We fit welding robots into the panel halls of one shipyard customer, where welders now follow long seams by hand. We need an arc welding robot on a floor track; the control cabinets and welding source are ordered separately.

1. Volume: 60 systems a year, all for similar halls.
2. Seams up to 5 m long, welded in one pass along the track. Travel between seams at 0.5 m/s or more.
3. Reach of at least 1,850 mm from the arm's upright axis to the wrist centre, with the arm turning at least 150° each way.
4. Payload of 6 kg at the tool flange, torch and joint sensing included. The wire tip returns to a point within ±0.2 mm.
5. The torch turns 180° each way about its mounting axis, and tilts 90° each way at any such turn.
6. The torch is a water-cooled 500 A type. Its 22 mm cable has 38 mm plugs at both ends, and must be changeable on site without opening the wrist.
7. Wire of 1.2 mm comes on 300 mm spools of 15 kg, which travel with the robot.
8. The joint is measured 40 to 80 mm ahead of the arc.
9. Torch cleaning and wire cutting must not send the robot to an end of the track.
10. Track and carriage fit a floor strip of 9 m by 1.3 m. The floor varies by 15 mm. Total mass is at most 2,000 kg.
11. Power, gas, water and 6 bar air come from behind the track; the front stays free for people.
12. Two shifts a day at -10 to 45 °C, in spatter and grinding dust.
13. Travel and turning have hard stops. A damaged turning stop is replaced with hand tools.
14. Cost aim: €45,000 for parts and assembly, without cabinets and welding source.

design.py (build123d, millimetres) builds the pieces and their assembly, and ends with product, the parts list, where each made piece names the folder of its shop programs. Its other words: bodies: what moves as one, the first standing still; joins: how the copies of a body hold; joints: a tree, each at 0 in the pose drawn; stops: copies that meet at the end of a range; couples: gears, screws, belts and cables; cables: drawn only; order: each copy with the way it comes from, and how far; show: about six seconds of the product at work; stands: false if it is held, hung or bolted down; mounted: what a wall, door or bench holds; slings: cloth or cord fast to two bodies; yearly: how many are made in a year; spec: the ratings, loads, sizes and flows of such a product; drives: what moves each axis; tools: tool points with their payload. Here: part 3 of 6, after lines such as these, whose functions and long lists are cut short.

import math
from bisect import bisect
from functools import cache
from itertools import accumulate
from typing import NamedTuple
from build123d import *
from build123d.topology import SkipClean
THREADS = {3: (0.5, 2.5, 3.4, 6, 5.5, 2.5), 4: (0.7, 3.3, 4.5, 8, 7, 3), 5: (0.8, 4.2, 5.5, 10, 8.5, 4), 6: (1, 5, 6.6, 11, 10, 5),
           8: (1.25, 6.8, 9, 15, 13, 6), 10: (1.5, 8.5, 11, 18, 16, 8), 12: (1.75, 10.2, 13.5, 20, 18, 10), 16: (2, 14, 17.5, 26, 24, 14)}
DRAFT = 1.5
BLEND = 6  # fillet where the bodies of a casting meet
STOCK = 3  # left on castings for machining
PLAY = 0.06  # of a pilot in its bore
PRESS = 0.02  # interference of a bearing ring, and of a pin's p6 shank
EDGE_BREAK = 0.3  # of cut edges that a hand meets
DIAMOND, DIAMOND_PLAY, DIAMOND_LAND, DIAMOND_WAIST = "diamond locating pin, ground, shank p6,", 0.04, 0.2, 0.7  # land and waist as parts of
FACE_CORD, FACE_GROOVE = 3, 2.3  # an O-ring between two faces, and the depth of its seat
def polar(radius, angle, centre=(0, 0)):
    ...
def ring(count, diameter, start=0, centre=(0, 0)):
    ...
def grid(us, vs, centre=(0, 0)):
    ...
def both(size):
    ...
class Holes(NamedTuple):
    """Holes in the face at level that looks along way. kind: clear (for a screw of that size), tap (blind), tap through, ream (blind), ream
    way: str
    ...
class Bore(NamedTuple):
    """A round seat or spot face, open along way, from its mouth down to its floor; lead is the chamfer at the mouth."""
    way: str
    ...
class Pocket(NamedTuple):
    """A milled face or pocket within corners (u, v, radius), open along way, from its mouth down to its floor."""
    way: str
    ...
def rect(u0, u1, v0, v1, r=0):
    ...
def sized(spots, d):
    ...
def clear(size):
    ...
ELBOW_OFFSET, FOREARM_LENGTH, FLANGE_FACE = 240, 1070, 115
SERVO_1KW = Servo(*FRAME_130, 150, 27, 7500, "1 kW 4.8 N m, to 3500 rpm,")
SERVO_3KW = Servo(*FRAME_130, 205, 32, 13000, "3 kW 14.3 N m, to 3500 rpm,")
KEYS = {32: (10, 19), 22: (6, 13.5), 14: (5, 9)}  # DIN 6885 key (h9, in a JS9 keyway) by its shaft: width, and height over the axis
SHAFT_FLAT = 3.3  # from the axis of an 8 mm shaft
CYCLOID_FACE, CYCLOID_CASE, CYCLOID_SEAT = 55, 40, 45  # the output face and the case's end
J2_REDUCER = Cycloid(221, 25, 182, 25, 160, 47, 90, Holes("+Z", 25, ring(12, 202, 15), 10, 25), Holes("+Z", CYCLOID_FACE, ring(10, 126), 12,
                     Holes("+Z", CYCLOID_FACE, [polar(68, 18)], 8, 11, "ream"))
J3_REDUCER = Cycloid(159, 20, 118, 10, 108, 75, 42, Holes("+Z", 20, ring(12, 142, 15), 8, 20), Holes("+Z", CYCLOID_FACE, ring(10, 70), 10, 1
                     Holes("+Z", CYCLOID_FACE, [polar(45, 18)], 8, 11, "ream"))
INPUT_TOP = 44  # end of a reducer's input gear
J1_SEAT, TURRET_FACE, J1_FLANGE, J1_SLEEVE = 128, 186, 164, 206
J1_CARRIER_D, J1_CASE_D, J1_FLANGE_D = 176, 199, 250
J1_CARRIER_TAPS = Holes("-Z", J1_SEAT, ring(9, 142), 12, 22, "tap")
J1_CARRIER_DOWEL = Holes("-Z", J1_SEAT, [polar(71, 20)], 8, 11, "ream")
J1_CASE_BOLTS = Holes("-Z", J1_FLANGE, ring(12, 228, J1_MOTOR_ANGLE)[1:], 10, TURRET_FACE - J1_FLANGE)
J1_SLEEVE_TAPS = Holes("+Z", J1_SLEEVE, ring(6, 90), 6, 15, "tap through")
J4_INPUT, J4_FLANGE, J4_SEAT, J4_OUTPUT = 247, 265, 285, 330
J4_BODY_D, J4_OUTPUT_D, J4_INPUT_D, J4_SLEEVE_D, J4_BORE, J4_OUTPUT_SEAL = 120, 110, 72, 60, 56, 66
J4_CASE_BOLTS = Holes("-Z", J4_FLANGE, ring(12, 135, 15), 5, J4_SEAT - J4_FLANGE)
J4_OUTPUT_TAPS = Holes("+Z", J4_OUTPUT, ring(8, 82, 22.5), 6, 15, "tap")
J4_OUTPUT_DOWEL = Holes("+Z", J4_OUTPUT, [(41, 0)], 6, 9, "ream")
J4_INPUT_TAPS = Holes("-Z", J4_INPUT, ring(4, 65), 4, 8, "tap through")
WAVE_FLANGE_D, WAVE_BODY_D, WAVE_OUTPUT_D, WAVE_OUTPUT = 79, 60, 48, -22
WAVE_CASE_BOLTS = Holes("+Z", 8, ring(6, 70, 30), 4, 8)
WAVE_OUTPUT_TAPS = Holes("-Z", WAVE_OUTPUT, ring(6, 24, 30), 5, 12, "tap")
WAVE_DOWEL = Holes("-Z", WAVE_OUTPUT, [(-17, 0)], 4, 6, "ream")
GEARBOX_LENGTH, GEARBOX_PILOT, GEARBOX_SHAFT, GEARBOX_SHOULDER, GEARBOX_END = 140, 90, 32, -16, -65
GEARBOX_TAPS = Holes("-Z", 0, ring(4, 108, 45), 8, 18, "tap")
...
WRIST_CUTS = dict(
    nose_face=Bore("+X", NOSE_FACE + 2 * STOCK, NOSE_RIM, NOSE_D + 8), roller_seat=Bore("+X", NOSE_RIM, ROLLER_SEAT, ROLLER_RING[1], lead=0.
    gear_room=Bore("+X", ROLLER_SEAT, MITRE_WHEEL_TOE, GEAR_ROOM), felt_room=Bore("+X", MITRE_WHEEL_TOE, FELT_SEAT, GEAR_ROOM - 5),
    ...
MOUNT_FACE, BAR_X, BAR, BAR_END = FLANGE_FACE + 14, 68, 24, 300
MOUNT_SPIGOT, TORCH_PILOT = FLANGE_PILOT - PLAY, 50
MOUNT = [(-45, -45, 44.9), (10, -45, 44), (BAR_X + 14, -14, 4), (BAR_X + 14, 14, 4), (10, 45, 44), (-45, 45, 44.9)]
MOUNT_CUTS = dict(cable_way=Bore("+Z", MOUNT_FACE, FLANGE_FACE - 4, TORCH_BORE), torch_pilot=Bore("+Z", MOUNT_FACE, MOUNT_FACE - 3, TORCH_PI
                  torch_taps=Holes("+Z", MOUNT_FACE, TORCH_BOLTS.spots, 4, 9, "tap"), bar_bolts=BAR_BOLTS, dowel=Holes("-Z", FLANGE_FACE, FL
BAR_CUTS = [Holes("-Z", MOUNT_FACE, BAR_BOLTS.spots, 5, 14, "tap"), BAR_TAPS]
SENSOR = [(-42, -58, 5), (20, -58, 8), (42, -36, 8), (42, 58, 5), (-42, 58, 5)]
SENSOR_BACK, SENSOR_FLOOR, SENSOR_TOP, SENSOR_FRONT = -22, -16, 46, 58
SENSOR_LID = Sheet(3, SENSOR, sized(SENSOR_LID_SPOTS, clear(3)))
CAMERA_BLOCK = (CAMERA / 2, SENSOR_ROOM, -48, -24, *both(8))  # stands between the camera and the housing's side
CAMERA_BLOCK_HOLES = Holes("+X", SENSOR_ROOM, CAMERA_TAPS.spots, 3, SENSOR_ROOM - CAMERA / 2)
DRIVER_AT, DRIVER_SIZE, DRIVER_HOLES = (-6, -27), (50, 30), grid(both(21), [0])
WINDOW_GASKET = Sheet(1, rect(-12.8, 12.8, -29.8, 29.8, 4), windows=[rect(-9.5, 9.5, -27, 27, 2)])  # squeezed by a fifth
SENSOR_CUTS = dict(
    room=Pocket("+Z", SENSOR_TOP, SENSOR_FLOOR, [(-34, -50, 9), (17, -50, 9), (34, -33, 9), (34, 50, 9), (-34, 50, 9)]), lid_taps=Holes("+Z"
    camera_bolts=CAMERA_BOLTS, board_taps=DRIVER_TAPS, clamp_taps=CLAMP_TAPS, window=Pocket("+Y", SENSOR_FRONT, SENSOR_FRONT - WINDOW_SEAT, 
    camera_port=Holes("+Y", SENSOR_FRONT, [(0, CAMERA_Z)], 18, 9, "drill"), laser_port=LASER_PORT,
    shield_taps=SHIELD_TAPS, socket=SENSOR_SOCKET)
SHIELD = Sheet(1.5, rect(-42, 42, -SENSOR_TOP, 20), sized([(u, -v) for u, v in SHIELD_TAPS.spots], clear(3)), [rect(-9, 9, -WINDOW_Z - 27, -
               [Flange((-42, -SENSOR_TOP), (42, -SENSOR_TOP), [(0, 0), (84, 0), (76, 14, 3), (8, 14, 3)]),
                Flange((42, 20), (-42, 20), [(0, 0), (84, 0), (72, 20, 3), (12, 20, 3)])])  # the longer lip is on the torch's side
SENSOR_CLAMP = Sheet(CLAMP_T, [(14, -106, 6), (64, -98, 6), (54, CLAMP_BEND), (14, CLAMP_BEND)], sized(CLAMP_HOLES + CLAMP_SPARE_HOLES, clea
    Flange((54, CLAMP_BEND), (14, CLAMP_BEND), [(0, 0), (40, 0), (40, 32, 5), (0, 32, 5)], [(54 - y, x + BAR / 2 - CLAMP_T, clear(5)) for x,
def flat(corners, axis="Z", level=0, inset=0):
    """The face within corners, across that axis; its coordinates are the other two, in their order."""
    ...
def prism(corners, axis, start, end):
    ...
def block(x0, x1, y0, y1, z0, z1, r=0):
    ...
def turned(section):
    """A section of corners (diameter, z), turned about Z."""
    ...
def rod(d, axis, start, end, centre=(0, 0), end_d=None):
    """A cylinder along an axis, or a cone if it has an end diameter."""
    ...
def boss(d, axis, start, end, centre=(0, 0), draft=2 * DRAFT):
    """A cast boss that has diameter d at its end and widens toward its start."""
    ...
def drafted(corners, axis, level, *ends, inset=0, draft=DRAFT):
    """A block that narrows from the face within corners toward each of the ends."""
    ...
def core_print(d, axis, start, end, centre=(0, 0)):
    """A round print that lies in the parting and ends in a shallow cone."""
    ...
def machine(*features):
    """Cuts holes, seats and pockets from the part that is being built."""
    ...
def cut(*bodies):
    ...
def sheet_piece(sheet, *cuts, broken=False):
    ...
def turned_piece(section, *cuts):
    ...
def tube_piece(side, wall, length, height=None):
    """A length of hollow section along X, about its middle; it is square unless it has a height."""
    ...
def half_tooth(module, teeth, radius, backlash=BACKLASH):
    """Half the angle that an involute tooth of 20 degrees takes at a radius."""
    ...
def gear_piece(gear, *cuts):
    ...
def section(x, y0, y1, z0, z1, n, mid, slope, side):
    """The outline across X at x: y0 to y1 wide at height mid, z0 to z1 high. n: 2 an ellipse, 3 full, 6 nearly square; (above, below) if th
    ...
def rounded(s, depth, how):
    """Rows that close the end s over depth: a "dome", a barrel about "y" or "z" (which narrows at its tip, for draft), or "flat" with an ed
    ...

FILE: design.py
def even(rows):
    """Rows at even steps, on curves that pass through the given ones and never overshoot them: a loft through uneven sections bulges."""
    flat = [(*r[:5], *(r[5] if isinstance(r[5], tuple) else (r[5], r[5])), r[6]) for r in rows]
    steps = [math.hypot(b[0] - a[0], max(abs(v - u) for u, v in zip(a[1:5], b[1:5]))) for a, b in zip(flat, flat[1:])]
    rates = [[(v - u) / h for u, v in zip(a, b)] for a, b, h in zip(flat, flat[1:], steps)]
    slopes = [rates[0], *([2 * p * q / (p + q) if p * q > 0 else 0 for p, q in zip(a, b)] for a, b in zip(rates, rates[1:])), rates[-1]]
    out, count = [], min(max(round(sum(steps) / 15), 20), 40)
    for i in range(count):
        s, k = i * sum(steps) / (count - 1), 0
        while k < len(steps) - 1 and s > steps[k]:
            s, k = s - steps[k], k + 1
        t, h = s / steps[k], steps[k]
        r = [(1 + 2 * t) * (1 - t) ** 2 * a + t * (1 - t) ** 2 * h * p + t * t * (3 - 2 * t) * b + t * t * (t - 1) * h * q for a, b, p, q in zip(flat[k], flat[k + 1], slopes[k], slopes[k + 1])]
        out.append((*r[:5], (r[5], r[6]), r[7]))
    return out


def laid(rows, wall, start, end, past):
    rows = [(*r[:5], r[5] if len(r) > 5 else 2.5, r[6] if len(r) > 6 else (r[3] + r[4]) / 2) for r in rows]
    if wall:
        slope = lambda k, i: (rows[min(k + 1, len(rows) - 1)][i] - rows[max(k - 1, 0)][i]) / (rows[min(k + 1, len(rows) - 1)][0] - rows[max(k - 1, 0)][0])
        rows = [(r[0], *(r[i] + wall * math.hypot(1, slope(k, i)) * (1 if i % 2 else -1) for i in range(1, 5)), *r[5:]) for k, r in enumerate(rows)]
    for way, how in ((1, start), (-1, end)):
        first, rest = (rows[0], rows[1:]) if way > 0 else (rows[-1], rows[-2::-1])
        first = (first[0] + way * (wall if how else -past * bool(wall)), *first[1:])
        rows = ((rounded(first, way * max(how[0] - wall, 1), how[1]) if how else [first]) + rest)[::way]
    return even(rows)


def body(rows, wall=0.0, start=None, end=None, side=0, past=1.0, draft=1.5, at=Plane.XY):
    """A smooth solid along X through rows (x, y0, y1, z0, z1, n, mid); n and mid may be left off; mid = z0 (a flat bottom) is for solid bodies with square or dome ends only.
    start, end: (depth, "dome", "y", "z" or "flat") closes that end inside the first or last x, round or with an edge radius, and the next row lies further in than depth; None cuts it square and leaves it open.
    With wall: the room inside, which runs past an open end. side: 1 or -1 gives only what lies above or below mid; a room then reaches 1 past it, so that a half shell is the one less the other. at: where X, Y and Z lie."""
    rows = [(*r[:6], r[6] - side * bool(wall)) for r in laid(rows, wall, start, end, past)]
    near = [(rows[max(k - 1, 0)], rows[min(k + 1, len(rows) - 1)]) for k in range(len(rows))]
    steep = [min(math.hypot(1, max(abs(b[1] - a[1]), abs(b[2] - a[2])) / (b[0] - a[0])), 4) for a, b in near]
    return Solid.make_loft([at * section(*r, math.tan(math.radians(draft)) * s, side) for r, s in zip(rows, steep)])

# ---------------------------------------------------------------- made pieces: track and carriage


def make_plain_beam():
    with BuildPart() as beam:
        add(tube_piece(BEAM, BEAM_WALL, BEAM_LENGTH, BEAM_HEIGHT))
        machine(BEAM_RAIL_TAPS)
    return beam.part


def make_rack_beam():
    with BuildPart() as beam:
        add(make_plain_beam())
        machine(BEAM_RACK_TAPS)
    return beam.part


def pad_piece(pad, *cuts):
    near, far, thick = pad
    with BuildPart() as piece:
        extrude(flat(rect(*both(BEAM_LENGTH / 2), near, far)), thick, dir=(0, 0, 1))
        machine(*cuts)
    return piece.part


def make_plain_pad():
    return pad_piece(PLAIN_PAD, PLAIN_SEAT, PAD_RAIL_TAPS)


def make_rack_pad():
    return pad_piece(RACK_PAD, *RACK_SEATS.values(), PAD_RAIL_TAPS, PAD_RACK_TAPS)


def make_beam_foot():
    with BuildPart() as foot:
        Box(FOOT_LENGTH, FOOT_WIDTH, FOOT_T, align=(Align.CENTER, Align.CENTER, Align.MIN))
        machine(FOOT_BOLTS, FOOT_DOWEL)
    return foot.part


def make_floor_plate():
    return sheet_piece(FLOOR_PLATE)


def make_sleeper():
    with BuildPart() as sleeper:
        add(sheet_piece(SLEEPER, *SLEEPER_SEATS, broken=True))
        chamfer(sleeper.edges().filter_by(Axis.Y).filter_by_position(Axis.Z, SLEEPER_SEAT - 0.1, SLEEPER_SEAT + 0.1), EDGE_BREAK)
        chamfer(sleeper.edges().filter_by(Axis.X).group_by(Axis.Z)[-1].filter_by_position(Axis.Y, *both(FOOT_SPAN / 2)), EDGE_BREAK)
        machine(SLEEPER_TAPS, SLEEPER_DOWELS, JACK_TAPS)
    return sleeper.part


def make_cross_tie():
    with BuildPart() as tie:
        add(tube_piece(TIE, TIE_WALL, TIE_LENGTH))
        machine(TIE_TAPS)
    return tie.part


def make_beam_cap():
    return sheet_piece(END_CAP)


def make_stop_block():
    with BuildPart() as stop:
        Box(STOP, STOP, STOP_HEIGHT, align=(Align.CENTER, Align.CENTER, Align.MIN))
        machine(STOP_TAP)
    return stop.part


def make_limit_cam():
    return sheet_piece(CAM)


def make_glide_trough():
    return sheet_piece(GLIDE_TROUGH, broken=True)


def make_glide_bar():
    with BuildPart() as bar:
        Box(GLIDE_LENGTH, GLIDE_WIDTH, GLIDE_HEIGHT, align=(Align.CENTER, Align.CENTER, Align.MAX))
        chamfer(bar.edges().filter_by(Axis.Y).group_by(Axis.Z)[-1], GLIDE_LEAD)
        machine(GLIDE_PILOTS)
    return bar.part


def make_anchor_trough():
    return sheet_piece(ANCHOR_TROUGH, broken=True)


def make_landing_trough():
    return sheet_piece(LANDING_TROUGH, broken=True)


def make_chain_trough():
    return sheet_piece(CHAIN_TROUGH, broken=True)


def make_saddle():
    with BuildPart() as saddle:
        Box(SADDLE_LENGTH, BLOCK_WIDTH, SADDLE_T, align=(Align.CENTER, Align.CENTER, Align.MIN))
        machine(SADDLE_BOLTS, SADDLE_TAPS)
    return saddle.part


def make_deck():
    return sheet_piece(DECK, *DECK_CUTS, *DECK_SEATS, broken=True)


def make_striker():
    return sheet_piece(STRIKER)


def make_deck_hood():
    return sheet_piece(HOOD, broken=True)


def make_deck_skirt():
    return sheet_piece(SKIRT, broken=True)


def make_drive_plate():
    with BuildPart() as plate:
        extrude(flat(DRIVE_PLATE), -DRIVE_PLATE_T, dir=(0, 0, 1))
        machine(*DRIVE_PLATE_CUTS, SHROUD_TAPS)
    return plate.part


def make_pinion_guard():
    return sheet_piece(PINION_GUARD)


def make_track_pinion():
    return gear_piece(TRACK_PINION)


def make_riser_wall():
    return sheet_piece(RISER_WALL)


def make_riser_rib():
    return sheet_piece(RISER_RIB)


def make_riser_plate():
    with BuildPart() as plate:
        extrude(flat(RISER_PLATE), -RISER_TOP_T, dir=(0, 0, 1))
        chamfer(plate.faces().filter_by(Axis.Z).edges(), EDGE_BREAK)
        machine(*RISER_CUTS)
    return plate.part


def make_outrigger():
    return tube_piece(OUTRIGGER, TUBE_WALL, OUTRIGGER_END - OUTRIGGER_START)


def make_outrigger_plate():
    return sheet_piece(END_PLATE)


def make_chain_bracket():
    return sheet_piece(CHAIN_BRACKET, BRACKET_RELIEF_HOLES)


def make_cleaner_post():
    with BuildPart() as post:
        with BuildSketch(Plane.XY.offset(POST_FOOT)):
            RectangleRounded(POST, POST, 2 * TUBE_WALL)
            RectangleRounded(POST - 2 * TUBE_WALL, POST - 2 * TUBE_WALL, TUBE_WALL, mode=Mode.SUBTRACT)
        extrude(amount=POST_TOP + POST - POST_FOOT)
        split(bisect_by=Plane(Location((0, 0, POST_TOP), (0, CLEANER_TILT, 0))), keep=Keep.BOTTOM)
        machine(SPRAYER_TAPS)
    return post.part


def make_cleaner_shelf():
    return sheet_piece(SHELF)


def make_tray_cheek():
    return sheet_piece(TRAY_CHEEK, TRAY_TAPS)


def make_catch_tray():
    return sheet_piece(TRAY)


def make_tray_end():
    return sheet_piece(TRAY_END)


# ---------------------------------------------------------------- made pieces: castings
# Each casting has an outside, with draft and machining stock, and cores that carry their prints.


def casting(outside, cores, cuts):
    with BuildPart() as piece:
        add(outside)
        cut(*cores)
        machine(*cuts.values())
    return piece.part


@cache
def base_outside():
    with BuildPart() as base:
        add(drafted(rect(*both(BASE_HALF), *both(BASE_HALF), 16), "Z", -STOCK, BASE_FOOT + 2))
        add(rod(BASE_D, "Z", 0, BASE_TOP, end_d=BASE_D - 10))
        fillet(base.edges(Select.NEW), BLEND)
        add(drafted(rect(BOX_END - 5.5, BOX_FRONT, *both(BOX_HALF), 10), "Z", -STOCK, BOX_TOP + STOCK, draft=1.2))
        add(drafted(rect(BOX_FRONT - 30, -100, *both(NECK_HALF)), "Z", -STOCK, BOX_TOP - 6))
        add(drafted(rect(BOX_FRONT - 20, -BASE_HALF + 20, *both(BOX_HALF - 3)), "Z", -STOCK, BASE_FOOT))
        add(drafted(rect(120, NIPPLE_RIB, -18, 18, 6), "Z", -STOCK, BASE_TOP - 8))
        cut(rod(BASE_D - 14 - 2 * BASE_WALL, "Z", J1_SEAT - 2, BASE_TOP + 1, end_d=BASE_D - 10 - 2 * BASE_WALL))
        add(boss(J1_CARRIER_D + 20, "Z", J1_SEAT - 4, J1_SEAT + 4))
        add(boss(STOP_BOSS, "Z", -STOCK, STOP_BOSS_TOP, STOP_SPOT, DRAFT))
        add(drafted(rect(BASE_D / 2 - 8, STOP_RADIUS, -22, 22), "Z", -STOCK, STOP_BOSS_TOP - 5).rotate(Axis.Z, STOP_ANGLE))
    return base.part


@cache
def base_cores():
    floor, roof = -STOCK, SHELF_UNDERSIDE - STOCK
    with BuildPart() as core:
        add(turned([(0, -40), (BASE_D - 2 * BASE_WALL - 6, -40), (BASE_D - 2 * BASE_WALL - 2, floor), (BASE_D - 2 * BASE_WALL - 8, roof - 4), (BASE_D - 2 * BASE_WALL - 24, roof + 9),
                    (200, roof + 9), (180, roof), (0, roof)]))
        add(drafted(rect(BOX_END + 16, BOX_FRONT - BASE_WALL, *both(BOX_HALF - BASE_WALL), 8), "Z", floor, -40, BOX_TOP - 18))
        add(drafted(rect(BOX_END + 22, BOX_FRONT - 22, -100, 100, 8), "Z", BOX_TOP - 20, BOX_TOP + 25))
        add(drafted(rect(BOX_FRONT - 30, -90, *both(NECK_HALF - BASE_WALL)), "Z", floor, -40, roof))
        add(drafted(rect(BOX_FRONT - 30, -BASE_D / 2 - 2, *both(NECK_HALF - BASE_WALL - 3)), "Z", roof - 2, BOX_TOP - 18))
        add(boss(TUBE_D - 10, "Z", roof - 2, J1_SEAT + 25))
        cut(block(*EARTH_BOSS, 5))
    return [core.part]


def make_base():
    return casting(base_outside(), base_cores(), BASE_CUTS)


UPRIGHT = Plane((0, 0, 0), x_dir=(0, 0, 1), z_dir=(0, 1, 0))


@cache
def turret_outside():
    under, deck = TURRET_FACE - 1.5, TURRET_DECK - 2.5
    with BuildPart() as turret:
        with BuildSketch(Plane.XZ):
            add(flat([(0, under - 8), (SKIRT_D / 2, under - 8), (SKIRT_D / 2, deck + 4, 30), (0, deck + 4)]))
        revolve(axis=Axis.Z)
        add(prism([(-170, under), (0, under - 4), (170, under), (170, deck - 4), (0, deck), (-170, deck - 4)], "X", -170, 170), mode=Mode.INTERSECT)
        add(body(PYLON, end=PYLON_END, at=UPRIGHT))
        fillet(turret.edges(Select.NEW), BLEND)
        add(drafted(rect(PAD_REAR - 5.5, -54, 204, TURRET_DECK + 6, 8), "Y", 0, *PAD_SIDES))
        add(drafted(STOP_WEDGE, "Y", 0, PAD_SIDES[0]))
        add(drafted(SKIRT_PAD, "Y", -SKIRT_D / 3, -SKIRT_D / 2 - 20) & block(0, SKIRT_PAD_FACE + STOCK, -80, 80, TURRET_FACE, TURRET_DECK).rotate(Axis.Z, SKIRT_PAD_ANGLE))
        add(boss(J2_REDUCER.flange + 3, "Y", 0, -CYCLOID_SEAT - STOCK, SHOULDER))
        add(boss(TURRET_GLAND_BOSS, "Y", 0, -TURRET_GLAND_FACE - STOCK, TURRET_GLAND))
        add(drafted(rect(HAND_HOLE[0] - 70, HAND_HOLE[0] + 70, 274, 366, 10), "Y", 0, HAND_HOLE_FACE + STOCK))
        add(boss(60, "Y", 0, SPOOL_PAD_FACE + STOCK, SPOOL_PAD))
        cut(boss(J2_REDUCER.body - 10, "Y", -60, J2_REDUCER.rear - 2 - CYCLOID_SEAT, SHOULDER), boss(166, "Y", 45, J2_MOTOR_FACE + STOCK, SHOULDER))
        cut(*[boss(SERVO_3KW.pilot - 8, "Y", side, 0, SHOULDER) for side in both(30)])
    return turret.part


@cache
def turret_cores():
    with BuildPart() as room:
        add(body(PYLON[1:4], PYLON_WALL, at=UPRIGHT))
        add(block(-100, 300, -100, 100, 297, 392), mode=Mode.INTERSECT)
        cut(rod(J2_REDUCER.flange + 14, "Y", -100, 100, SHOULDER), boss(70, "Y", 60, 14, SPOOL_PAD))
        cut(boss(TURRET_GLAND_BOSS, "Y", -100, TURRET_GLAND_WALL - TURRET_GLAND_FACE, TURRET_GLAND))
    with BuildPart() as core:
        add(core_print(J1_CASE_D - 5, "Z", 222, 140))
        add(turned([(0, 220), (200, 220), (284, 222), (296, 230), (296, 254), (280, 262), (84, 262), (84, 276), (58, 276), (58, 302), (0, 302)]))
        add(rod(72, "Z", 214, 261, J1_MOTOR_AT))
        add(room.part)
        add(boss(20, "Y", 0, -TURRET_GLAND_FACE - 30, TURRET_GLAND, DRAFT))
        add(drafted(rect(HAND_HOLE[0] - 53, HAND_HOLE[0] + 53, HAND_HOLE[1] - 28, HAND_HOLE[1] + 28, 16), "Y", 16, HAND_HOLE_FACE + 30))
    return [core.part]


def make_turret():
    return casting(turret_outside(), turret_cores(), TURRET_CUTS)


@cache
def lower_arm_outside():
    with BuildPart() as arm:
        add(body(LOWER_ARM, **LOWER_ARM_ENDS))
        add([drafted(rect(x - 10, x + 10, y - 27, y + 27, 8), "Z", 36, CLIP_FACE, draft=3) for x, y in CLIP_SPOTS])
        fillet(arm.edges(Select.NEW), 2.5)
        cut(boss(J2_REDUCER.flange + 5, "Z", -60, HUB_SEAT - 4, draft=DRAFT), boss(J3_REDUCER.flange + 6, "Z", -60, HUB_SEAT - 4, ELBOW, DRAFT))
        cut(*[boss(DIMPLE_D, "Z", HUB_SEAT - 5, HUB_SEAT + DIMPLE_DEPTH, hub, 10) for hub in HUB_PLUGS.spots])
    return arm.part


@cache
def lower_arm_cores():
    floor = HUB_FLOOR + 2.5
    with BuildPart() as core:
        add(body(LOWER_ARM[2:-1], LOWER_ARM_WALL))
        cut(turned([(0, -60), (J2_REDUCER.flange + 27, -60), (J2_REDUCER.flange + 27, -2), (192, floor), (0, floor)]))
        cut(*[block(x - TWIN_CLAMP[0] / 2, x + TWIN_CLAMP[0] / 2, y - TWIN_CLAMP[1] / 2, y + TWIN_CLAMP[1] / 2, TWIN_CLAMP_PAD, 60, 5) for x, y in TWIN_CLAMP_SPOTS])
        cut(rod(J3_REDUCER.flange + 28, "Z", -60, floor, ELBOW), block(ELBOW[0] - 78, ELBOW[0], -110, 0, -60, floor))
        add([drafted(recess, "Z", floor, 80) for recess in (SHOULDER_RECESS, ELBOW_RECESS)])
        add([boss(DIMPLE_D, "Z", floor + 1, seat.mouth, seat.centre, 10) for seat in HUB_PLUG_SEATS])
    return [core.part]


def make_lower_arm():
    return casting(lower_arm_outside(), lower_arm_cores(), LOWER_ARM_CUTS)


@cache
def elbow_outside():
    with BuildPart() as elbow:
        add(body(BARREL))
        add(drafted(rect(BARREL_REAR - 6, NOSE_END + 5, 100, 400), "Z", 0, -120, 120), mode=Mode.INTERSECT)
        add(body(GUSSET, start=(100, "z")))
        add([boss(J3_REDUCER.flange + 5, "Z", 0, CYCLOID_SEAT + STOCK), boss(170, "Z", 0, J3_MOTOR_FACE - STOCK)])
        add([boss(58, "Z", 0, face + math.copysign(STOCK, face), ELBOW_GLAND, DRAFT) for face in ELBOW_GLAND_FACES])
        add(drafted(GLAND_WEB, "Z", 0, -90, 90) & prism(GLAND_WEB_FLANKS, "X", 0, NOSE_END))
        add(boss(64, "Z", 0, ELBOW_GLAND_FACES[1] - STOCK, FEEDER_PAD))
        add(boss(22, "Z", 70, ELBOW_PLUG.level + STOCK, ELBOW_PLUG.spots[0]))
        add(drafted(rect(ELBOW_CLIP[0] - 11, ELBOW_CLIP[0] + 11, 335, ELBOW_CLIP_FACE + STOCK, 3), "Z", 0, -28, 28))
        add(core_print(24, "Y", 318, EYE_TAP.level + STOCK + 0.5, EYE_TAP.spots[0]))
        cut(*[boss(SERVO_1KW.pilot - 8, "Z", side, 0) for side in both(55)])
    return elbow.part


@cache
def elbow_cores():
    with BuildPart() as gear_room:
        add(body([(230, *BARREL[0][1:]), (J4_SEAT - STOCK - 1, *BARREL[1][1:])], ELBOW_WALL + 1, past=0))
        add(core_print(173, "X", J4_SEAT - STOCK, BARREL_REAR - 45, J4_AXIS))
        add(rod(J4_BODY_D - 6, "X", J4_SEAT - 10, 320, J4_AXIS))
        add(core_print(134, "X", 308, NOSE_END + 40, J4_AXIS))
    with BuildPart() as cable_room:
        add(body(GUSSET[1:5], ELBOW_WALL))
        add(block(0, 260, -100, 119, -60, 60), mode=Mode.INTERSECT)
        cut(rod(188, "Z", -60, 60), boss(66, "Z", -60, -16, FEEDER_PAD))
        cut(prism(FEED_RAMP, "Y", *both(FEED_RAMP_WIDTH / 2)).rotate(Axis.Z, math.degrees(math.atan2(FEEDER_PAD[1], FEEDER_PAD[0]))))
        add([boss(20, "Z", 0, face + math.copysign(28, face), ELBOW_GLAND, DRAFT) for face in ELBOW_GLAND_FACES])
    return [gear_room.part, cable_room.part]


def make_elbow_housing():
    return casting(elbow_outside(), elbow_cores(), ELBOW_CUTS)


def forearm_tube(wall=0, past=0):
    """The eight-sided tube of the forearm; its side faces have a slight ridge at the parting."""
    faces = []
    for (x, half, corner), shift in zip(TUBE_SECTIONS, (9 * wall, past)):
        a, b = half - wall, half - corner - 0.4 * wall
        faces.append(flat([(a + 1, 0), (a, b, 12), (b, a, 12), (-b, a, 12), (-a, b, 12), (-a - 1, 0), (-a, -b, 12), (-b, -a, 12), (b, -a, 12), (a, -b, 12)], "X", x + shift))
    return Solid.make_loft([face.outer_wire() for face in faces], ruled=True)

@cache
def forearm_outside():
    top = CHEEK_FACE + STOCK
    with BuildPart() as forearm:
        add(turned([(0, FOREARM_REAR - 8), (BELL[0][0], FOREARM_REAR - 8), *BELL[1:], (0, BELL[-1][1])]).rotate(Axis.Y, 90))
        add(forearm_tube())
        fillet(forearm.edges(Select.NEW), BLEND)
        add(drafted(rect(FOREARM_REAR - 5, 0, -120, 120), "Z", 0, -100, 100), mode=Mode.INTERSECT)
        add(drafted(rect(FOREARM_CLIP[0] - 10, FOREARM_CLIP[0] + 10, FOREARM_CLIP[1] - 27, FOREARM_CLIP[1] + 27, 8), "Z", 40, FOREARM_CLIP_FACE + STOCK, draft=3))
        fillet(forearm.edges(Select.NEW), 5)
        add(drafted(CHEEK, "Z", 0, -top, top))
        add(drafted(rect(MOTOR_HATCH[0] - 57, MOTOR_HATCH[0] + 57, 76, MOTOR_HATCH_FACE + STOCK, 3), "Z", 0, -47, 47))
        for axis, s in (("J5", 1), ("J6", -1)):
            x, y = WRIST_MOTOR_AT[axis]
            cut(drafted(CHEEK, "Z", s * (top + 1), s * (FORK_GAP + CHEEK_WALL), inset=CHEEK_WALL + 1.5))
            add([boss(13, "Z", s * FORK_GAP, s * top, spot, DRAFT) for spot in COVER_SPOTS])
            add(boss(WAVE_FLANGE_D + 14, "Z", s * FORK_GAP, s * (CHEEK_FLOOR + 2)))
            add(drafted(rect(x - 49, x + 49, y - 27, y + 32, 5), "Z", s * FORK_GAP, s * (CHEEK_FLOOR + 2)))
    return forearm.part


@cache
def forearm_cores():
    rear, front, floor, roof = MOTOR_BOX
    with BuildPart() as core:
        add(core_print(HUB_SPIGOT - 6, "X", FOREARM_REAR + 86, FOREARM_REAR - 45))
        add(forearm_tube(8, TUBE_CORE_END - FORK_ROOT))
        add(block(TUBE_CORE_END - 10, FORK_ROOT + 10, -60, 60, -26, 26, 4))
        add(prism(ROOT_RECESS, "X", TUBE_CORE_END - 10, ROOT_RECESS_END))
        add(drafted([(FORK_ROOT - 2, -100, 8), (95, -100, 8), (95, 125, 8), (front + CHEEK_WALL, 125, 8), (front + CHEEK_WALL, floor - CHEEK_WALL, 12), (FORK_ROOT - 2, floor - CHEEK_WALL, 2)],
                    "Z", 0, -FORK_GAP, FORK_GAP))
        add(block(rear, front, floor, roof, -FORK_GAP, FORK_GAP, 5))
        add(drafted(rect(MOTOR_HATCH[0] - 41, MOTOR_HATCH[0] + 41, roof - 6, MOTOR_HATCH_FACE + 30), "Z", 0, -38, 38))
        for axis, s in (("J5", 1), ("J6", -1)):
            x, y = WRIST_MOTOR_AT[axis]
            add(drafted(rect(x - 28, x + 28, y - 22, y + 26, 3), "Z", s * (FORK_GAP - 2), s * (CHEEK_FACE - 4)))
            add(boss(WAVE_BODY_D - 7, "Z", s * (FORK_GAP - 2), s * (CHEEK_FACE - 4)))
    return [core.part]


def make_forearm():
    return casting(forearm_outside(), forearm_cores(), FOREARM_CUTS | {f"{axis} {name}": c for axis in BELT_LENGTHS for name, c in cheek_cuts(axis).items()})


@cache
def cover_outside():
    rim = CHEEK_FACE - 2
    with BuildPart() as cover:
        add(drafted(CHEEK, "Z", rim, COVER_TOP, inset=2))
        fillet(cover.faces().sort_by(Axis.Z)[-1].edges(), 7)
        with BuildPart(mode=Mode.SUBTRACT) as hollow:
            add(drafted(CHEEK, "Z", rim - 1, COVER_TOP - 4.5, inset=7))
            fillet(hollow.faces().sort_by(Axis.Z)[-1].edges(), 3)
        add([boss(13, "Z", COVER_TOP - 4, rim, spot, DRAFT) for spot in COVER_BOSSES])
        add([boss(12, "Z", rim, COVER_TOP, spot, DRAFT) for spot in COVER_EARS])
    return cover.part


COVER_CUTS = dict(face=Pocket("-Z", CHEEK_FACE - 2, CHEEK_FACE, cheek_cuts("J5")["face"].corners), bolts=COVER_BOLTS)


@cache
def make_bend_cover():
    return casting(cover_outside(), [], COVER_CUTS)


def make_twist_cover():
    with BuildPart() as cover:
        add(mirror(make_bend_cover(), Plane.XY, mode=Mode.PRIVATE))
    return cover.part


@cache
def wrist_outside():
    front, lower, upper = NOTCH
    with BuildPart() as wrist:
        add(rod(WRIST_D, "Z", *both(WRIST_HALF + 6)))
        add(turned([(0, 0), (WRIST_D - 8, 0), (NOSE_D, 28), (NOSE_D, NOSE_FACE + 6), (0, NOSE_FACE + 6)]).rotate(Axis.Y, 90))
        fillet(wrist.edges(Select.NEW), 5)
        add(drafted(rect(-70, NOSE_FACE + 4, *both(WRIST_HALF + 4)), "Y", 0, -55, 55), mode=Mode.INTERSECT)
        cut(*[drafted(rect(-70, front + 1.5, lower - 1.5, upper - 1, 5), "Y", side, 0) for side in both(57)])
    return wrist.part


def wrist_cores():
    return [core_print(50, "X", 26, NOSE_FACE + 45), core_print(50, "Z", PINION_FLOOR - 4, -WRIST_HALF - 35)]


def make_wrist_body():
    return casting(wrist_outside(), wrist_cores(), WRIST_CUTS)


# ---------------------------------------------------------------- made pieces: the arm's plates, gears and turned parts


def make_stop_pin():
    return turned_piece(STOP_PIN)


def make_base_lid():
    return sheet_piece(BASE_LID, *LID_CUTS)


def make_connector_plate():
    return sheet_piece(CONNECTOR_PLATE, PLUG_TAPS)


def make_harness_bracket():
    return sheet_piece(HARNESS_BRACKET)


def board_piece(size, screws, pegs=()):
    with BuildPart() as board:
        with BuildSketch():
            Rectangle(*size)
            for x, y, d in (*sized(screws, 3.2), *pegs):
                with Locations((x, y)):
                    Circle(d / 2, mode=Mode.SUBTRACT)
        extrude(amount=BOARD_T)
    return board.part


def make_battery_board():
    return board_piece(BOARD_SIZE, BOARD_HOLES, HOLDER_PEGS)


def make_j1_cable_tube():
    return turned_piece(J1_TUBE, J1_TUBE_BOLTS)


def make_j1_centre_gear():
    return gear_piece(J1_GEAR, J1_GEAR_BOLTS)


def make_j1_pinion():
    return gear_piece(J1_PINION)


def make_harness_cover():
    return sheet_piece(HARNESS_COVER)


def make_motor_guard():
    return sheet_piece(MOTOR_GUARD)


def make_spool_arm():
    return sheet_piece(SPOOL_ARM, broken=True)


def make_feeder_plate():
    return sheet_piece(FEEDER_PLATE, *FEEDER_PLATE_CUTS, broken=True)


def make_j4_motor_plate():
    with BuildPart() as plate:
        extrude(flat(REAR_PLATE, level=BARREL_REAR), -REAR_PLATE_T, dir=(0, 0, 1))
        machine(*REAR_PLATE_CUTS.values())
    return plate.part


def make_j4_pinion():
    return gear_piece(J4_PINION)


def make_j4_gear():
    return gear_piece(J4_GEAR, J4_GEAR_BOLTS)


def make_j4_hub():
    return turned_piece(J4_HUB, *HUB_CUTS)


def make_j4_cable_tube():
    return turned_piece(J4_TUBE, J4_TUBE_BOLTS, J4_TUBE_TAPS)


def make_guide_tube():
    with BuildPart() as tube:
        add(turned(GUIDE_TUBE))
        cut(*[make_ring(LEAD_BAND[0], LEAD_BAND[1], LEAD_BAND[2] + 0.4).moved(Pos(0, 0, z - 0.2)) for z in LEAD_BAND_ZS])
        with BuildSketch(Plane.XY.offset(GUIDE_DRUM)):
            for angle in LEAD_ANGLES:
                with Locations(polar(LEAD_RADIUS + 8, angle)):
                    SlotCenterToCenter(16, LEAD_GROOVE, rotation=angle)
        extrude(amount=GUIDE_TUBE_END - GUIDE_DRUM, mode=Mode.SUBTRACT)
        machine(GUIDE_TUBE_BOLTS)
    return tube.part


def make_motor_cover():
    return sheet_piece(MOTOR_COVER)


def make_wrist_motor_plate():
    return sheet_piece(MOTOR_PLATE, MOTOR_PLATE_TAPS)


GROOVE_CENTRE = PULLEY_D / 2 - GROOVE_DEPTH + GROOVE_D / 2
LIP_FOOT, ROLLED_LIP = PULLEY_WIDTH + PULLEY_FLANGE_T, ((PULLEY_SPIGOT, 0), (LIP_D, 0), (LIP_D, LIP_HEIGHT))


def pulley_section(lip):
    """lip: the outer corners of the lip (diameter, height over its foot)."""
    return [(8, -PULLEY_RIM), (PULLEY_RIM_D, -PULLEY_RIM), (PULLEY_RIM_D, 0), (PULLEY_D, 0), (PULLEY_D, PULLEY_WIDTH), (PULLEY_SPIGOT, PULLEY_WIDTH),
            *((d, LIP_FOOT + z) for d, z in lip), (LIP_BORE, LIP_FOOT + lip[-1][1]), (LIP_BORE, LIP_FOOT), (8, LIP_FOOT)]


def make_pulley(lip=ROLLED_LIP):
    with BuildPart() as pulley:
        add(turned(pulley_section(lip)))
        with BuildSketch():
            with PolarLocations(GROOVE_CENTRE + 3, PULLEY_TEETH):
                SlotCenterToCenter(6, GROOVE_D)
        extrude(amount=PULLEY_WIDTH, mode=Mode.SUBTRACT)
        machine(PULLEY_SCREW)
    return pulley.part


def make_bearing_retainer():
    return turned_piece(RETAINER, RETAINER_BOLTS, RETAINER_ZERO)


def make_cable_guide():
    return turned_piece(CABLE_GUIDE)


def make_mesh_spacer():
    return turned_piece(SPACER)


def make_tool_flange():
    return turned_piece(TOOL_FLANGE, FLANGE_BOLTS, FLANGE_TAPS, FLANGE_DOWEL, FLANGE_ZERO)


# ---------------------------------------------------------------- made pieces: torch mount and seam sensor


def make_torch_mount():
    with BuildPart() as mount:
        extrude(flat(MOUNT, level=FLANGE_FACE), MOUNT_FACE - FLANGE_FACE, dir=(0, 0, 1))
        add(turned([(0, FLANGE_FACE - 4), (MOUNT_SPIGOT - 1, FLANGE_FACE - 4), (MOUNT_SPIGOT, FLANGE_FACE - 3.5), (MOUNT_SPIGOT, FLANGE_FACE), (0, FLANGE_FACE)]))
        machine(*MOUNT_CUTS.values())
    return mount.part


def make_sensor_bar():
    with BuildPart() as bar:
        with BuildSketch(Plane.XY.offset(MOUNT_FACE)):
            with Locations((BAR_X, 0)):
                Rectangle(BAR, BAR)
        extrude(amount=BAR_END - MOUNT_FACE)
        machine(*BAR_CUTS)
    return bar.part


def make_sensor_clamp():
    return sheet_piece(SENSOR_CLAMP)


def make_sensor_housing():
    with BuildPart() as housing:
        extrude(flat(SENSOR, level=SENSOR_BACK), SENSOR_TOP - SENSOR_BACK, dir=(0, 0, 1))
        machine(*SENSOR_CUTS.values())
    return housing.part


def make_camera_block():
    with BuildPart() as spacer:
        add(block(*CAMERA_BLOCK))
        machine(CAMERA_BLOCK_HOLES)
    return spacer.part


def make_sensor_lid():
    return sheet_piece(SENSOR_LID)


def make_window_gasket():
    return sheet_piece(WINDOW_GASKET)


def make_spatter_shield():
    return sheet_piece(SHIELD)


def make_laser_board():
    return board_piece(DRIVER_SIZE, DRIVER_HOLES)


# ---------------------------------------------------------------- bought pieces: standard parts

BUTTON_HEADS = {3: (5.7, 1.65), 4: (7.6, 2.2), 5: (9.5, 2.75), 6: (10.5, 3.3)}


def hexagon(across, z0, z1):
    return prism(ring(6, across / math.cos(math.radians(30))), "Z", z0, z1)


def solid(*bodies, less=()):
    with BuildPart() as piece:
        add(list(bodies))
        for taken in less:
            add(taken.tools() if isinstance(taken, (Holes, Bore, Pocket)) else taken, mode=Mode.SUBTRACT)
    return piece.part


@cache
def make_screw(standard, d, length):
    head, key = THREADS[d][4:]
    shank = [(0, -length), (0.8 * d, -length), (d, 0.1 * d - length), (d, 0)]
    if standard == "ISO4026":
        return solid(turned([*shank, (0, 0)]), less=[hexagon(d / 2, -d / 2, 0)])
    if standard == "ISO4017":
        return solid(turned([*shank, (0, 0)]), hexagon(1.5 * d, 0, 0.625 * d))
    if standard == "ISO7380":
        head, high = BUTTON_HEADS[d]
        return solid(turned([*shank, (head, 0), (head, 0.15 * high), (0.8 * head, 0.65 * high), (0.45 * head, high), (0, high)]), less=[hexagon(0.6 * d, 0.3 * high, high)])
    return solid(turned([*shank, (head, 0), (head, 0.9 * d), (0.9 * head, d), (0, d)]), less=[hexagon(key, 0.45 * d, d)])


def make_tapping_screw(d, length):
    head, high = 1.9 * d, 0.83 * d
    recess = [block(*both(u), *both(v), high / 3, high) for u, v in ((d / 2, d / 10), (d / 10, d / 2))]
    return solid(turned([(0, -length), (1, -length), (d, 0.8 * d - length), (d, 0), (head, 0), (head, 0.58 * high), (0.67 * head, high), (0, high)]), less=recess)


@cache
def make_ring(bore, outside, width):
    """Washers, spacers, standoffs, lip seals, and the bearings within reducers."""
    return turned_piece([(bore, 0), (outside, 0), (outside, width), (bore, width)])


@cache
def make_race(bore, outside, width):
    """A bearing ring with broken edges."""
    return turned_piece([(bore, 0.5), (bore + 1, 0), (outside - 1, 0), (outside, 0.5), (outside, width - 0.5), (outside - 1, width), (bore + 1, width), (bore, width - 0.5)])


@cache
def make_dowel(d, length):
    return turned_piece([(0, 0), (d - 1, 0), (d, 0.5), (d, length - 0.5), (d - 1, length), (0, length)])


@cache
def make_diamond_pin(d, length):
    """Its lower half is a round shank that is pressed in; the lands of its head look along Y."""
    shank, head, neck, land = d + PRESS, d - DIAMOND_PLAY, length / 2 - 0.5, DIAMOND_LAND * d / 2
    with BuildPart() as pin:
        add(turned([(0, 0), (shank - 1, 0), (shank, 0.5), (shank, neck), (head, neck), (head, length - 1), (head - 1.2, length), (0, length)]))
        with BuildSketch(Plane.XY.offset(neck)):
            Circle(d)
            Polygon(*[(side * x, side * y) for side in (1, -1) for x, y in ((land, -d / 2), (DIAMOND_WAIST * d / 2, 0), (land, d / 2))], align=None, mode=Mode.SUBTRACT)
        extrude(amount=length - neck, mode=Mode.SUBTRACT)
    return pin.part


def make_nut(d, across, high):
    return solid(hexagon(across, 0, high), less=[rod(d, "Z", 0, high)])


def make_o_ring(bore, cord):
    with BuildPart() as seal:
        Torus((bore + cord) / 2, cord / 2)
    return seal.part


def make_grease_nipple():
    return solid(turned([(0, -24), (6, -24), (6, -12), (10, -12), (10, 0), (10, 12), (13, 14), (13, 22), (8, 26), (0, 26)]), hexagon(14, 0, 7))


def make_breather():
    return solid(turned([(4, -8), (10, -8), (10, 0), (11, 0), (11, 9), (7, 13), (0, 13), (0, 6), (4, 6)]), hexagon(14, 0, 5), less=[rod(4, "Z", -8, 6)])


def make_tube_fitting():
    return solid(turned([(3, -8), (6, -8), (6, 0), (9.5, 0), (9.5, 14), (4, 14), (4, 4), (3, 4)]), less=[hexagon(3, -8, 4)])


def make_taper_plug():
    return solid(turned([(0, -10), (9, -10), (10, -9), (10, -1), (0, -1)]), less=[hexagon(5, -5, 0)])


def make_cable_lug():
    """A ring lug for an M6 screw; its barrel points to -Y."""
    return solid(block(-6, 6, -12, 6, 0, 2, 5.5), block(-4, 4, -14, -7, 0, 2), rod(8, "Y", -12, -26, (0, 4.1)), less=[rod(6.5, "Z", 0, 2)])


def make_screw_plug():
    return solid(turned([(0, -9), (10, -9), (10, 0), (15, 0), (15, 4), (13, 5), (0, 5)]), less=[hexagon(5, 0, 5)])


def make_conduit_gland():
    return turned_piece([(CLAMP_BORE, -12), (32, -12), (32, 0), (48, 0), (48, 10), (44, 12), (44, 16), (48, 18), (48, 26), (44, 30), (37, 30), (37, 8), (CLAMP_BORE, 8)])


def make_angle_gland():
    """A conduit gland with a swivel elbow; the conduit leaves along +X."""
    return solid(turned([(0, -12), (32, -12), (32, 0), (48, 0), (48, 52), (42, 58), (30, 58), (28, 61), (0, 61)]), rod(44, "X", 0, 42, (0, 35)),
                 less=[rod(CLAMP_BORE, "Z", -12, 0), rod(30, "Z", 0, 38), rod(37, "X", -13, 42, (0, 35))])

def barbs(hole, end):
    """The shank of a rubber bush, from its end up to z = 0: three ribs, 1 over the hole's size."""
    return [(hole + over, end * (1 - (k + rise) / 3)) for k in range(3) for over, rise in ((-1, 0), (1, 0.8))] + [(hole, 0)]


def make_cable_bush():
    return turned_piece([(64, -15), *barbs(CABLE_HOLE, -15), (74, 0), (74, 2), (66, 2), (64, 1)])


def make_harness_clamp():
    """A split rubber grommet that grips a bundle of the harness."""
    neck = CLAMP_HOLE + 0.5
    return turned_piece([(CLAMP_BORE, -9), (CLAMP_BORE + 2, -10), (CLAMP_HOLE - 2, -10), (CLAMP_HOLE + 2, -5), (CLAMP_HOLE + 2, -CLAMP_WALL), (neck, -CLAMP_WALL), (neck, 0), (40, 0), (40, 4), (32, 6), (CLAMP_BORE + 2, 6), (CLAMP_BORE, 5)])


def make_tube_bush():
    """A flanged plastic bush with a rounded mouth, at each end of the tube of J1."""
    return turned_piece([(45, -15), (TUBE_BORE - 1, -15), (TUBE_BORE + 0.08, -14), (TUBE_BORE + 0.08, 0), (58, 0), (58, 3), (54, 3), (49, 1.8), (46, -1), (45, -4)])


def make_cable_clip():
    """A saddle clip for an 18 mm cable that runs along X."""
    return solid(block(-7, 7, -25, 25, 0, 2), prism([(-12, 0), (12, 0), (12, 23, 11.5), (-12, 23, 11.5)], "X", -7, 7),
                 less=[prism([(-10, -1), (10, -1), (10, 21, 9.5), (-10, 21, 9.5)], "X", -8, 8), Holes("+Z", 2, grid([0], both(CLIP_SPAN / 2)), 4, 2)])


# ---------------------------------------------------------------- bought pieces: servos and reducers

RUN = 0.1  # between the turning parts of a bought unit


def servo_zones(servo):
    """Where the winding ends, where the brake ends, and the diameters of the bore and of the rotor's journal."""
    return round(0.6 * servo.length), round(0.8 * servo.length), round(0.52 * servo.square), servo.shaft + 8 - 4 * (servo.shaft < 10)


def servo_can(servo, z0, z1):
    across = servo.circle - THREADS[servo.screw][4] - 2
    return block(*both(servo.square / 2), *both(servo.square / 2), z0, z1) & block(*both(across / 2), *both(across / 2), z0, z1).rotate(Axis.Z, 45)


SMALL_SOCKET = 25  # how far the angled connectors of a wrist motor reach from its axis


def servo_socket(servo, z, d):
    side = servo.square / 2
    return rod(d, "X", 1 - side, -side - d, (0, z)) if side > SMALL_SOCKET else block(-SMALL_SOCKET, 1 - side, *both(d / 2), z - d / 2, z + d / 2)


@cache
def make_stator(servo):
    end, _, bore, journal = servo_zones(servo)
    flange = block(*both(servo.square / 2), *both(servo.square / 2), 0, servo.plate) & rod(1.29 * servo.square + 4 * (servo.square < 100), "Z", 0, servo.plate)
    return solid(flange, servo_can(servo, servo.plate, end), rod(servo.pilot, "Z", -servo.spigot, 0), servo_socket(servo, 0.75 * end, servo.socket),
                 less=[rod(bore, "Z", servo.plate + 4, end - 6), rod(journal + RUN, "Z", -servo.spigot, end), servo.bolts])


@cache
def make_brake(servo):
    start, end, bore, journal = servo_zones(servo)
    return solid(servo_can(servo, start, end), less=[rod(bore + 6, "Z", start + 6, start + 11), rod(journal + RUN, "Z", start, end)])


@cache
def make_encoder(servo):
    _, start, bore, journal = servo_zones(servo)
    d = round(0.72 * servo.square) if servo.square > 100 else servo.square - 3
    cap = turned([(0, start), (d, start), (d, servo.length - 4), (d - 8, servo.length), (0, servo.length)])
    socket = rod(22, "X", 6 - d / 2, -d / 2 - 34, (0, start + 15)) if servo.square > 100 else block(-max(d / 2 + 4, SMALL_SOCKET), 4 - d / 2, -6, 6, start + 3, start + 13)
    return solid(cap, socket, less=[rod(0.8 * bore, "Z", start, start + 12)])


@cache
def make_rotor(servo):
    winding, brake, bore, journal = servo_zones(servo)
    shaft = turned([(0, -servo.reach), (servo.shaft - 1, -servo.reach), (servo.shaft, 0.5 - servo.reach), (servo.shaft, servo.shoulder), (journal, servo.shoulder), (journal, servo.plate + 4 + RUN),
                    (bore - 1, servo.plate + 4 + RUN), (bore - 1, winding - 6 - RUN), (journal, winding - 6 - RUN), (journal, winding + 6.5), (bore + 4, winding + 6.5), (bore + 4, winding + 10.5),
                    (journal, winding + 10.5), (journal, brake + 5), (0.7 * bore, brake + 5), (0.7 * bore, brake + 7), (0, brake + 7)])
    if not servo.key:
        return solid(shaft, less=[block(SHAFT_FLAT, 6, -6, 6, -servo.reach, servo.shoulder - 2)])
    return solid(shaft, block(0, KEYS[servo.shaft][1], *both(servo.key / 2 - 0.02), 3 - servo.reach, servo.shoulder - 4), less=[servo.end_hole])


def shaft_socket(servo, z0, z1):
    """The keyed bore that takes a servo's shaft."""
    return [rod(servo.shaft + 0.02, "Z", z0, z1), block(0, KEYS[servo.shaft][1] + 0.3, *both(servo.key / 2), z0, z1)]


def make_gearbox_case():
    return solid(block(-58, 58, -58, 58, 0, 24, 8), turned([(0, -12), (GEARBOX_PILOT, -12), (GEARBOX_PILOT, 0), (112, 0), (112, 110), (0, 110)]), block(-65, 65, -65, 65, 110, GEARBOX_LENGTH, 10),
                 less=[turned([(0, -12), (45 + RUN, -12), (45 + RUN, 28), (90, 28), (90, 73), (44 + RUN, 73), (44 + RUN, 134), (110 + PLAY, 134), (110 + PLAY, GEARBOX_LENGTH), (0, GEARBOX_LENGTH)]),
                       GEARBOX_TAPS, GEARBOX_MOTOR_TAPS])


GEARBOX_END_HOLE = Holes("-Z", GEARBOX_END, [(0, 0)], 10, 24, "tap")


def make_gearbox_output():
    width, height = KEYS[GEARBOX_SHAFT]
    return solid(turned([(0, GEARBOX_END), (GEARBOX_SHAFT - 1, GEARBOX_END), (GEARBOX_SHAFT, GEARBOX_END + 0.5), (GEARBOX_SHAFT, GEARBOX_SHOULDER), (45, GEARBOX_SHOULDER), (45, 28 + RUN), (89, 28 + RUN),
                         (89, 65), (18, 65), (18, 45), (0, 45)]), block(0, height, *both(width / 2 - 0.02), GEARBOX_END + 2, GEARBOX_SHOULDER - 2), less=[GEARBOX_END_HOLE])


def make_gearbox_input():
    return solid(turned([(0, 45 + RUN / 2), (17, 45 + RUN / 2), (17, 66), (50, 66), (50, 73 - RUN), (44, 73 - RUN), (44, 132), (0, 132)]), less=shaft_socket(SERVO_1KW, 84, 132))


def make_j1_carrier():
    return solid(turned([(TUBE_D + 4, J1_SEAT), (J1_CARRIER_D, J1_SEAT), (J1_CARRIER_D, J1_SEAT + 5), (168, J1_SEAT + 5), (168, J1_SEAT + 62), (76, J1_SEAT + 62), (76, J1_SEAT + 20), (TUBE_D + 4, J1_SEAT + 20)]),
                 less=[J1_CARRIER_TAPS, J1_CARRIER_DOWEL])


J1_BEARINGS = (J1_SEAT + 6, J1_SEAT + 48)


def make_j1_case():
    return solid(turned([(168 + 2 * RUN, J1_SEAT + 6), (J1_CASE_D, J1_SEAT + 6), (J1_CASE_D, J1_FLANGE), (J1_FLANGE_D, J1_FLANGE), (J1_FLANGE_D, TURRET_FACE), (J1_CASE_D, TURRET_FACE),
                         (J1_CASE_D, TURRET_FACE + 14), (J1_CASE_D - 2, TURRET_FACE + 15), (186, TURRET_FACE + 15), (186, J1_BEARINGS[1]), (168 + 2 * RUN, J1_BEARINGS[1])]),
                 less=[rod(186, "Z", J1_BEARINGS[0], J1_BEARINGS[0] + 14), J1_CASE_BOLTS])


def make_j1_sleeve():
    return solid(turned([(63, J1_SEAT + 20 + RUN), (76 - RUN, J1_SEAT + 20 + RUN), (76 - RUN, J1_SLEEVE - 15), (104, J1_SLEEVE - 15), (104, J1_SLEEVE - 0.5), (103, J1_SLEEVE), (63, J1_SLEEVE)]), less=[J1_SLEEVE_TAPS])


def cycloid_core(unit):
    return unit.body - 34


def cycloid_bearings(unit):
    return -unit.rear, CYCLOID_CASE - 12


def cycloid_bearing(unit):
    return make_ring(cycloid_core(unit) + RUN, cycloid_core(unit) + 20, 12)


def make_cycloid_case(unit):
    core, top = cycloid_core(unit), CYCLOID_CASE
    return solid(turned([(core + 2 * RUN, -unit.rear), (unit.body - 2, -unit.rear), (unit.body, 1 - unit.rear), (unit.body, 0), (unit.flange, 0), (unit.flange, unit.thick), (unit.body, unit.thick), (unit.body, top), (core + 2 * RUN, top)]),
                 less=[*(rod(core + 20, "Z", z, z + 12) for z in cycloid_bearings(unit)), unit.case_bolts])


def face_groove(bore, face):
    """The groove for an O-ring in a reducer's output face."""
    return make_ring(bore - 1, bore + 7, FACE_GROOVE).moved(Pos(0, 0, face - FACE_GROOVE))


def make_cycloid_output(unit):
    core, top = cycloid_core(unit), CYCLOID_CASE + RUN
    return solid(turned([(42, 1 - unit.rear), (core, 1 - unit.rear), (core, top), (unit.output, top), (unit.output, CYCLOID_FACE - 0.5), (unit.output - 1, CYCLOID_FACE), (24, CYCLOID_FACE), (24, 16), (42, 16)]),
                 less=[unit.output_taps, unit.dowel, face_groove(unit.seal, CYCLOID_FACE)])


def make_input_gear(unit):
    shoulder, end = -unit.gap - SERVO_1KW.shoulder, SERVO_1KW.reach - unit.gap + 1
    return solid(turned([(clear(6), shoulder), (40, shoulder), (40, 14), (22, 14), (22, INPUT_TOP), (clear(6), INPUT_TOP)]), less=shaft_socket(SERVO_1KW, shoulder, end))


def make_j4_case():
    return solid(turned([(J4_SLEEVE_D + RUN, 256), (100, 256), (100, J4_FLANGE), (147, J4_FLANGE), (147, J4_SEAT), (J4_BODY_D, J4_SEAT), (J4_BODY_D, 321), (J4_BODY_D - 2, 322), (112, 322), (112, 308),
                         (96 + 2 * RUN, 308), (96 + 2 * RUN, 298), (84, 298), (84, 268), (J4_SLEEVE_D + RUN, 268)]), less=[J4_CASE_BOLTS])


def make_j4_output():
    return solid(turned([(80, 270), (83, 270), (83, 299), (96, 299), (96, 322 + RUN), (J4_OUTPUT_D, 322 + RUN), (J4_OUTPUT_D, J4_OUTPUT - 0.5), (J4_OUTPUT_D - 1, J4_OUTPUT), (J4_BORE + 1, J4_OUTPUT),
                         (J4_BORE + 1, 304), (80, 304)]), less=[J4_OUTPUT_TAPS, J4_OUTPUT_DOWEL, face_groove(J4_OUTPUT_SEAL, J4_OUTPUT)])


def make_j4_input():
    return turned_piece([(J4_BORE, J4_INPUT), (J4_INPUT_D - 1, J4_INPUT), (J4_INPUT_D, J4_INPUT + 0.5), (J4_INPUT_D, 256 - RUN), (J4_SLEEVE_D, 256 - RUN), (J4_SLEEVE_D, 272), (79, 272), (79, 286),
                         (J4_SLEEVE_D, 286), (J4_SLEEVE_D, 302), (J4_BORE, 302)], J4_INPUT_TAPS._replace(depth=9))


@cache
def make_wave_case():
    return turned_piece([(54, -19), (WAVE_BODY_D - 1, -19), (WAVE_BODY_D, -18.5), (WAVE_BODY_D, 0), (WAVE_FLANGE_D, 0), (WAVE_FLANGE_D, 8), (56, 8), (56, 13), (8 + RUN, 13), (8 + RUN, 7),
                         (41, 7), (41, -10), (54, -10)], WAVE_CASE_BOLTS)


@cache
def make_wave_output():
    return turned_piece([(0, -18), (12, -18), (12, WAVE_OUTPUT), (WAVE_OUTPUT_D, WAVE_OUTPUT), (WAVE_OUTPUT_D, -19 - RUN), (40, -19 - RUN), (40, 6), (38, 6), (38, -6), (0, -6)], WAVE_OUTPUT_TAPS, WAVE_DOWEL)


@cache
def make_wave_input():
    return solid(turned([(0, -2), (37, -2), (37, 7 - RUN), (8, 7 - RUN), (8, 26.5), (7, 27), (0, 27)]), less=[block(SHAFT_FLAT, 6, -6, 6, 15, 27)])


def mitre_teeth(teeth, mate, face, flat_d):
    """The toothed cone of a bevel gear, with its apex at the origin and a tooth on +X; its front is flat at face, out to flat_d."""
    pitch, height = MITRE_MODULE * teeth / 2, MITRE_MODULE * mate / 2
    slant = math.hypot(pitch, height)
    out, up, toe = height / slant, pitch / slant, 1 - MITRE_FACE / slant
    flank = [(h, (pitch / out + h) * math.sin(math.radians(half_tooth(MITRE_MODULE, teeth / out, pitch / out + h, MITRE_BACKLASH / 2)))) for h in (-2.3, -1.4, -0.7, 0, 0.75, MITRE_MODULE)]
    corners = [Vector(pitch + h * out, w, height - h * up) for h, w in flank + [(h, -w) for h, w in flank[::-1]]]
    tooth = Solid.make_loft([Wire.make_polygon([c * k for c in corners]) for k in (toe + 0.005, 0.995)], ruled=True)
    root, back = ((2 * (pitch - h * out), height + h * up) for h in (1.9, 5.5))
    cone = turned([(0, face), (flat_d, face), (root[0] * toe, root[1] * toe), root, back, (0, back[1])])
    return [cone, *(tooth.rotate(Axis.Z, 360 * k / teeth) for k in range(teeth))]


def make_mitre_pinion():
    return solid(*mitre_teeth(MITRE_TEETH, MITRE_WHEEL_TEETH, MITRE_TOE, 39), rod(44, "Z", 32, MITRE_HUB), rod(12 - PLAY, "Z", 32, WRIST_SEAT + 3), less=[MITRE_BOLTS])


def make_mitre_wheel():
    hub = FLANGE_SHANK + 6
    return solid(*mitre_teeth(MITRE_WHEEL_TEETH, MITRE_TEETH, MITRE_WHEEL_TOE, FELT_RING[1] + 0.8), turned([(0, 32), (57, 32), (hub, 38), (hub, MITRE_BACK), (0, MITRE_BACK)]),
                 less=[rod(TORCH_BORE, "Z", 0, MITRE_BACK), rod(FLANGE_SHANK + PLAY, "Z", 48, MITRE_BACK), MITRE_TAPS])


def make_pulley_flange():
    belt_side = [(PULLEY_SPIGOT + PLAY, 0), (PULLEY_D, 0), (PULLEY_RIM_D, PULLEY_FLARE)]
    return turned_piece(belt_side + [(d, z + PULLEY_FLANGE_T) for d, z in reversed(belt_side)])


def make_belt(axis):
    x, y = WRIST_MOTOR_AT[axis]
    with BuildPart() as belt:
        with BuildSketch():
            SlotCenterPoint((x / 2, y / 2), (x, y), PULLEY_D + 2 * BELT_BACK)
            SlotCenterPoint((x / 2, y / 2), (x, y), PULLEY_D, mode=Mode.SUBTRACT)
        extrude(amount=BELT_WIDTH / 2, both=True)
    return belt.part


# ---------------------------------------------------------------- bought pieces: track


def rail_section(gap):
    w, h = RAIL_WIDTH / 2 + gap, RAIL_HEIGHT + gap
    side = [(w, -gap), (w, 9), (w - 4, 13), (w - 4, 17), (w, 21), (w, h - 2), (w - 2, h)]
    return side + [(-y, z) for y, z in side[::-1]]


def make_guide_rail():
    groove = block(*RAIL_ENDS, *both(STRIP_WIDTH / 2 + 0.05), RAIL_HEIGHT - STRIP_T, RAIL_HEIGHT)
    return solid(prism(rail_section(0), "X", *RAIL_ENDS), less=[groove, RAIL_BOLTS])


def make_cover_strip():
    return solid(block(*RAIL_ENDS, *both(STRIP_WIDTH / 2), RAIL_HEIGHT - STRIP_T, RAIL_HEIGHT))


def make_guide_block():
    return solid(block(*both(BLOCK_LENGTH / 2), *both(BLOCK_WIDTH / 2), 7.5, BLOCK_HEIGHT, 3), less=[prism(rail_section(0.05), "X", *both(BLOCK_LENGTH)), BLOCK_TAPS, BLOCK_PORT])


def make_rack():
    module, pitch = TRACK_PINION.module, math.pi * TRACK_PINION.module
    line, lean = RACK_TIP - module, math.tan(math.radians(20))
    gap = lambda h: pitch / 4 + BACKLASH / 2 + h * lean
    gaps = [DRIVE_AT[0] + pitch * k for k in range(math.ceil((RACK_ENDS[0] + pitch - DRIVE_AT[0]) / pitch), int((RACK_ENDS[1] - DRIVE_AT[0]) / pitch))]
    teeth = [(x + side * gap(h), line + h) for x in gaps for side, h in ((-1, module), (-1, -1.25 * module), (1, -1.25 * module), (1, module))]
    face = Face(Wire.make_polygon([(RACK_ENDS[0], RACK_BACK), (RACK_ENDS[0], RACK_TIP), *teeth, (RACK_ENDS[1], RACK_TIP), (RACK_ENDS[1], RACK_BACK)]))
    with SkipClean():
        return Solid.extrude(face, (0, 0, RACK_HEIGHT)).cut(*RACK_BOLTS.tools())


def make_buffer():
    return turned_piece([(0, -22), (10, -22), (10, 0), (BUFFER_D, 0), (BUFFER_D, BUFFER_LENGTH - 8), (BUFFER_D - 10, BUFFER_LENGTH), (0, BUFFER_LENGTH)])


def make_limit_switch():
    return solid(rod(18, "Z", -43, 32), hexagon(24, DECK_T, DECK_T + 4), rod(12, "Z", 30, 48))


def make_levelling_foot():
    return turned_piece([(0, 0), (50, 0), (50, 6), (20, 14), (10, 14), (10, TROUGH_Z + 15), (0, TROUGH_Z + 15)])
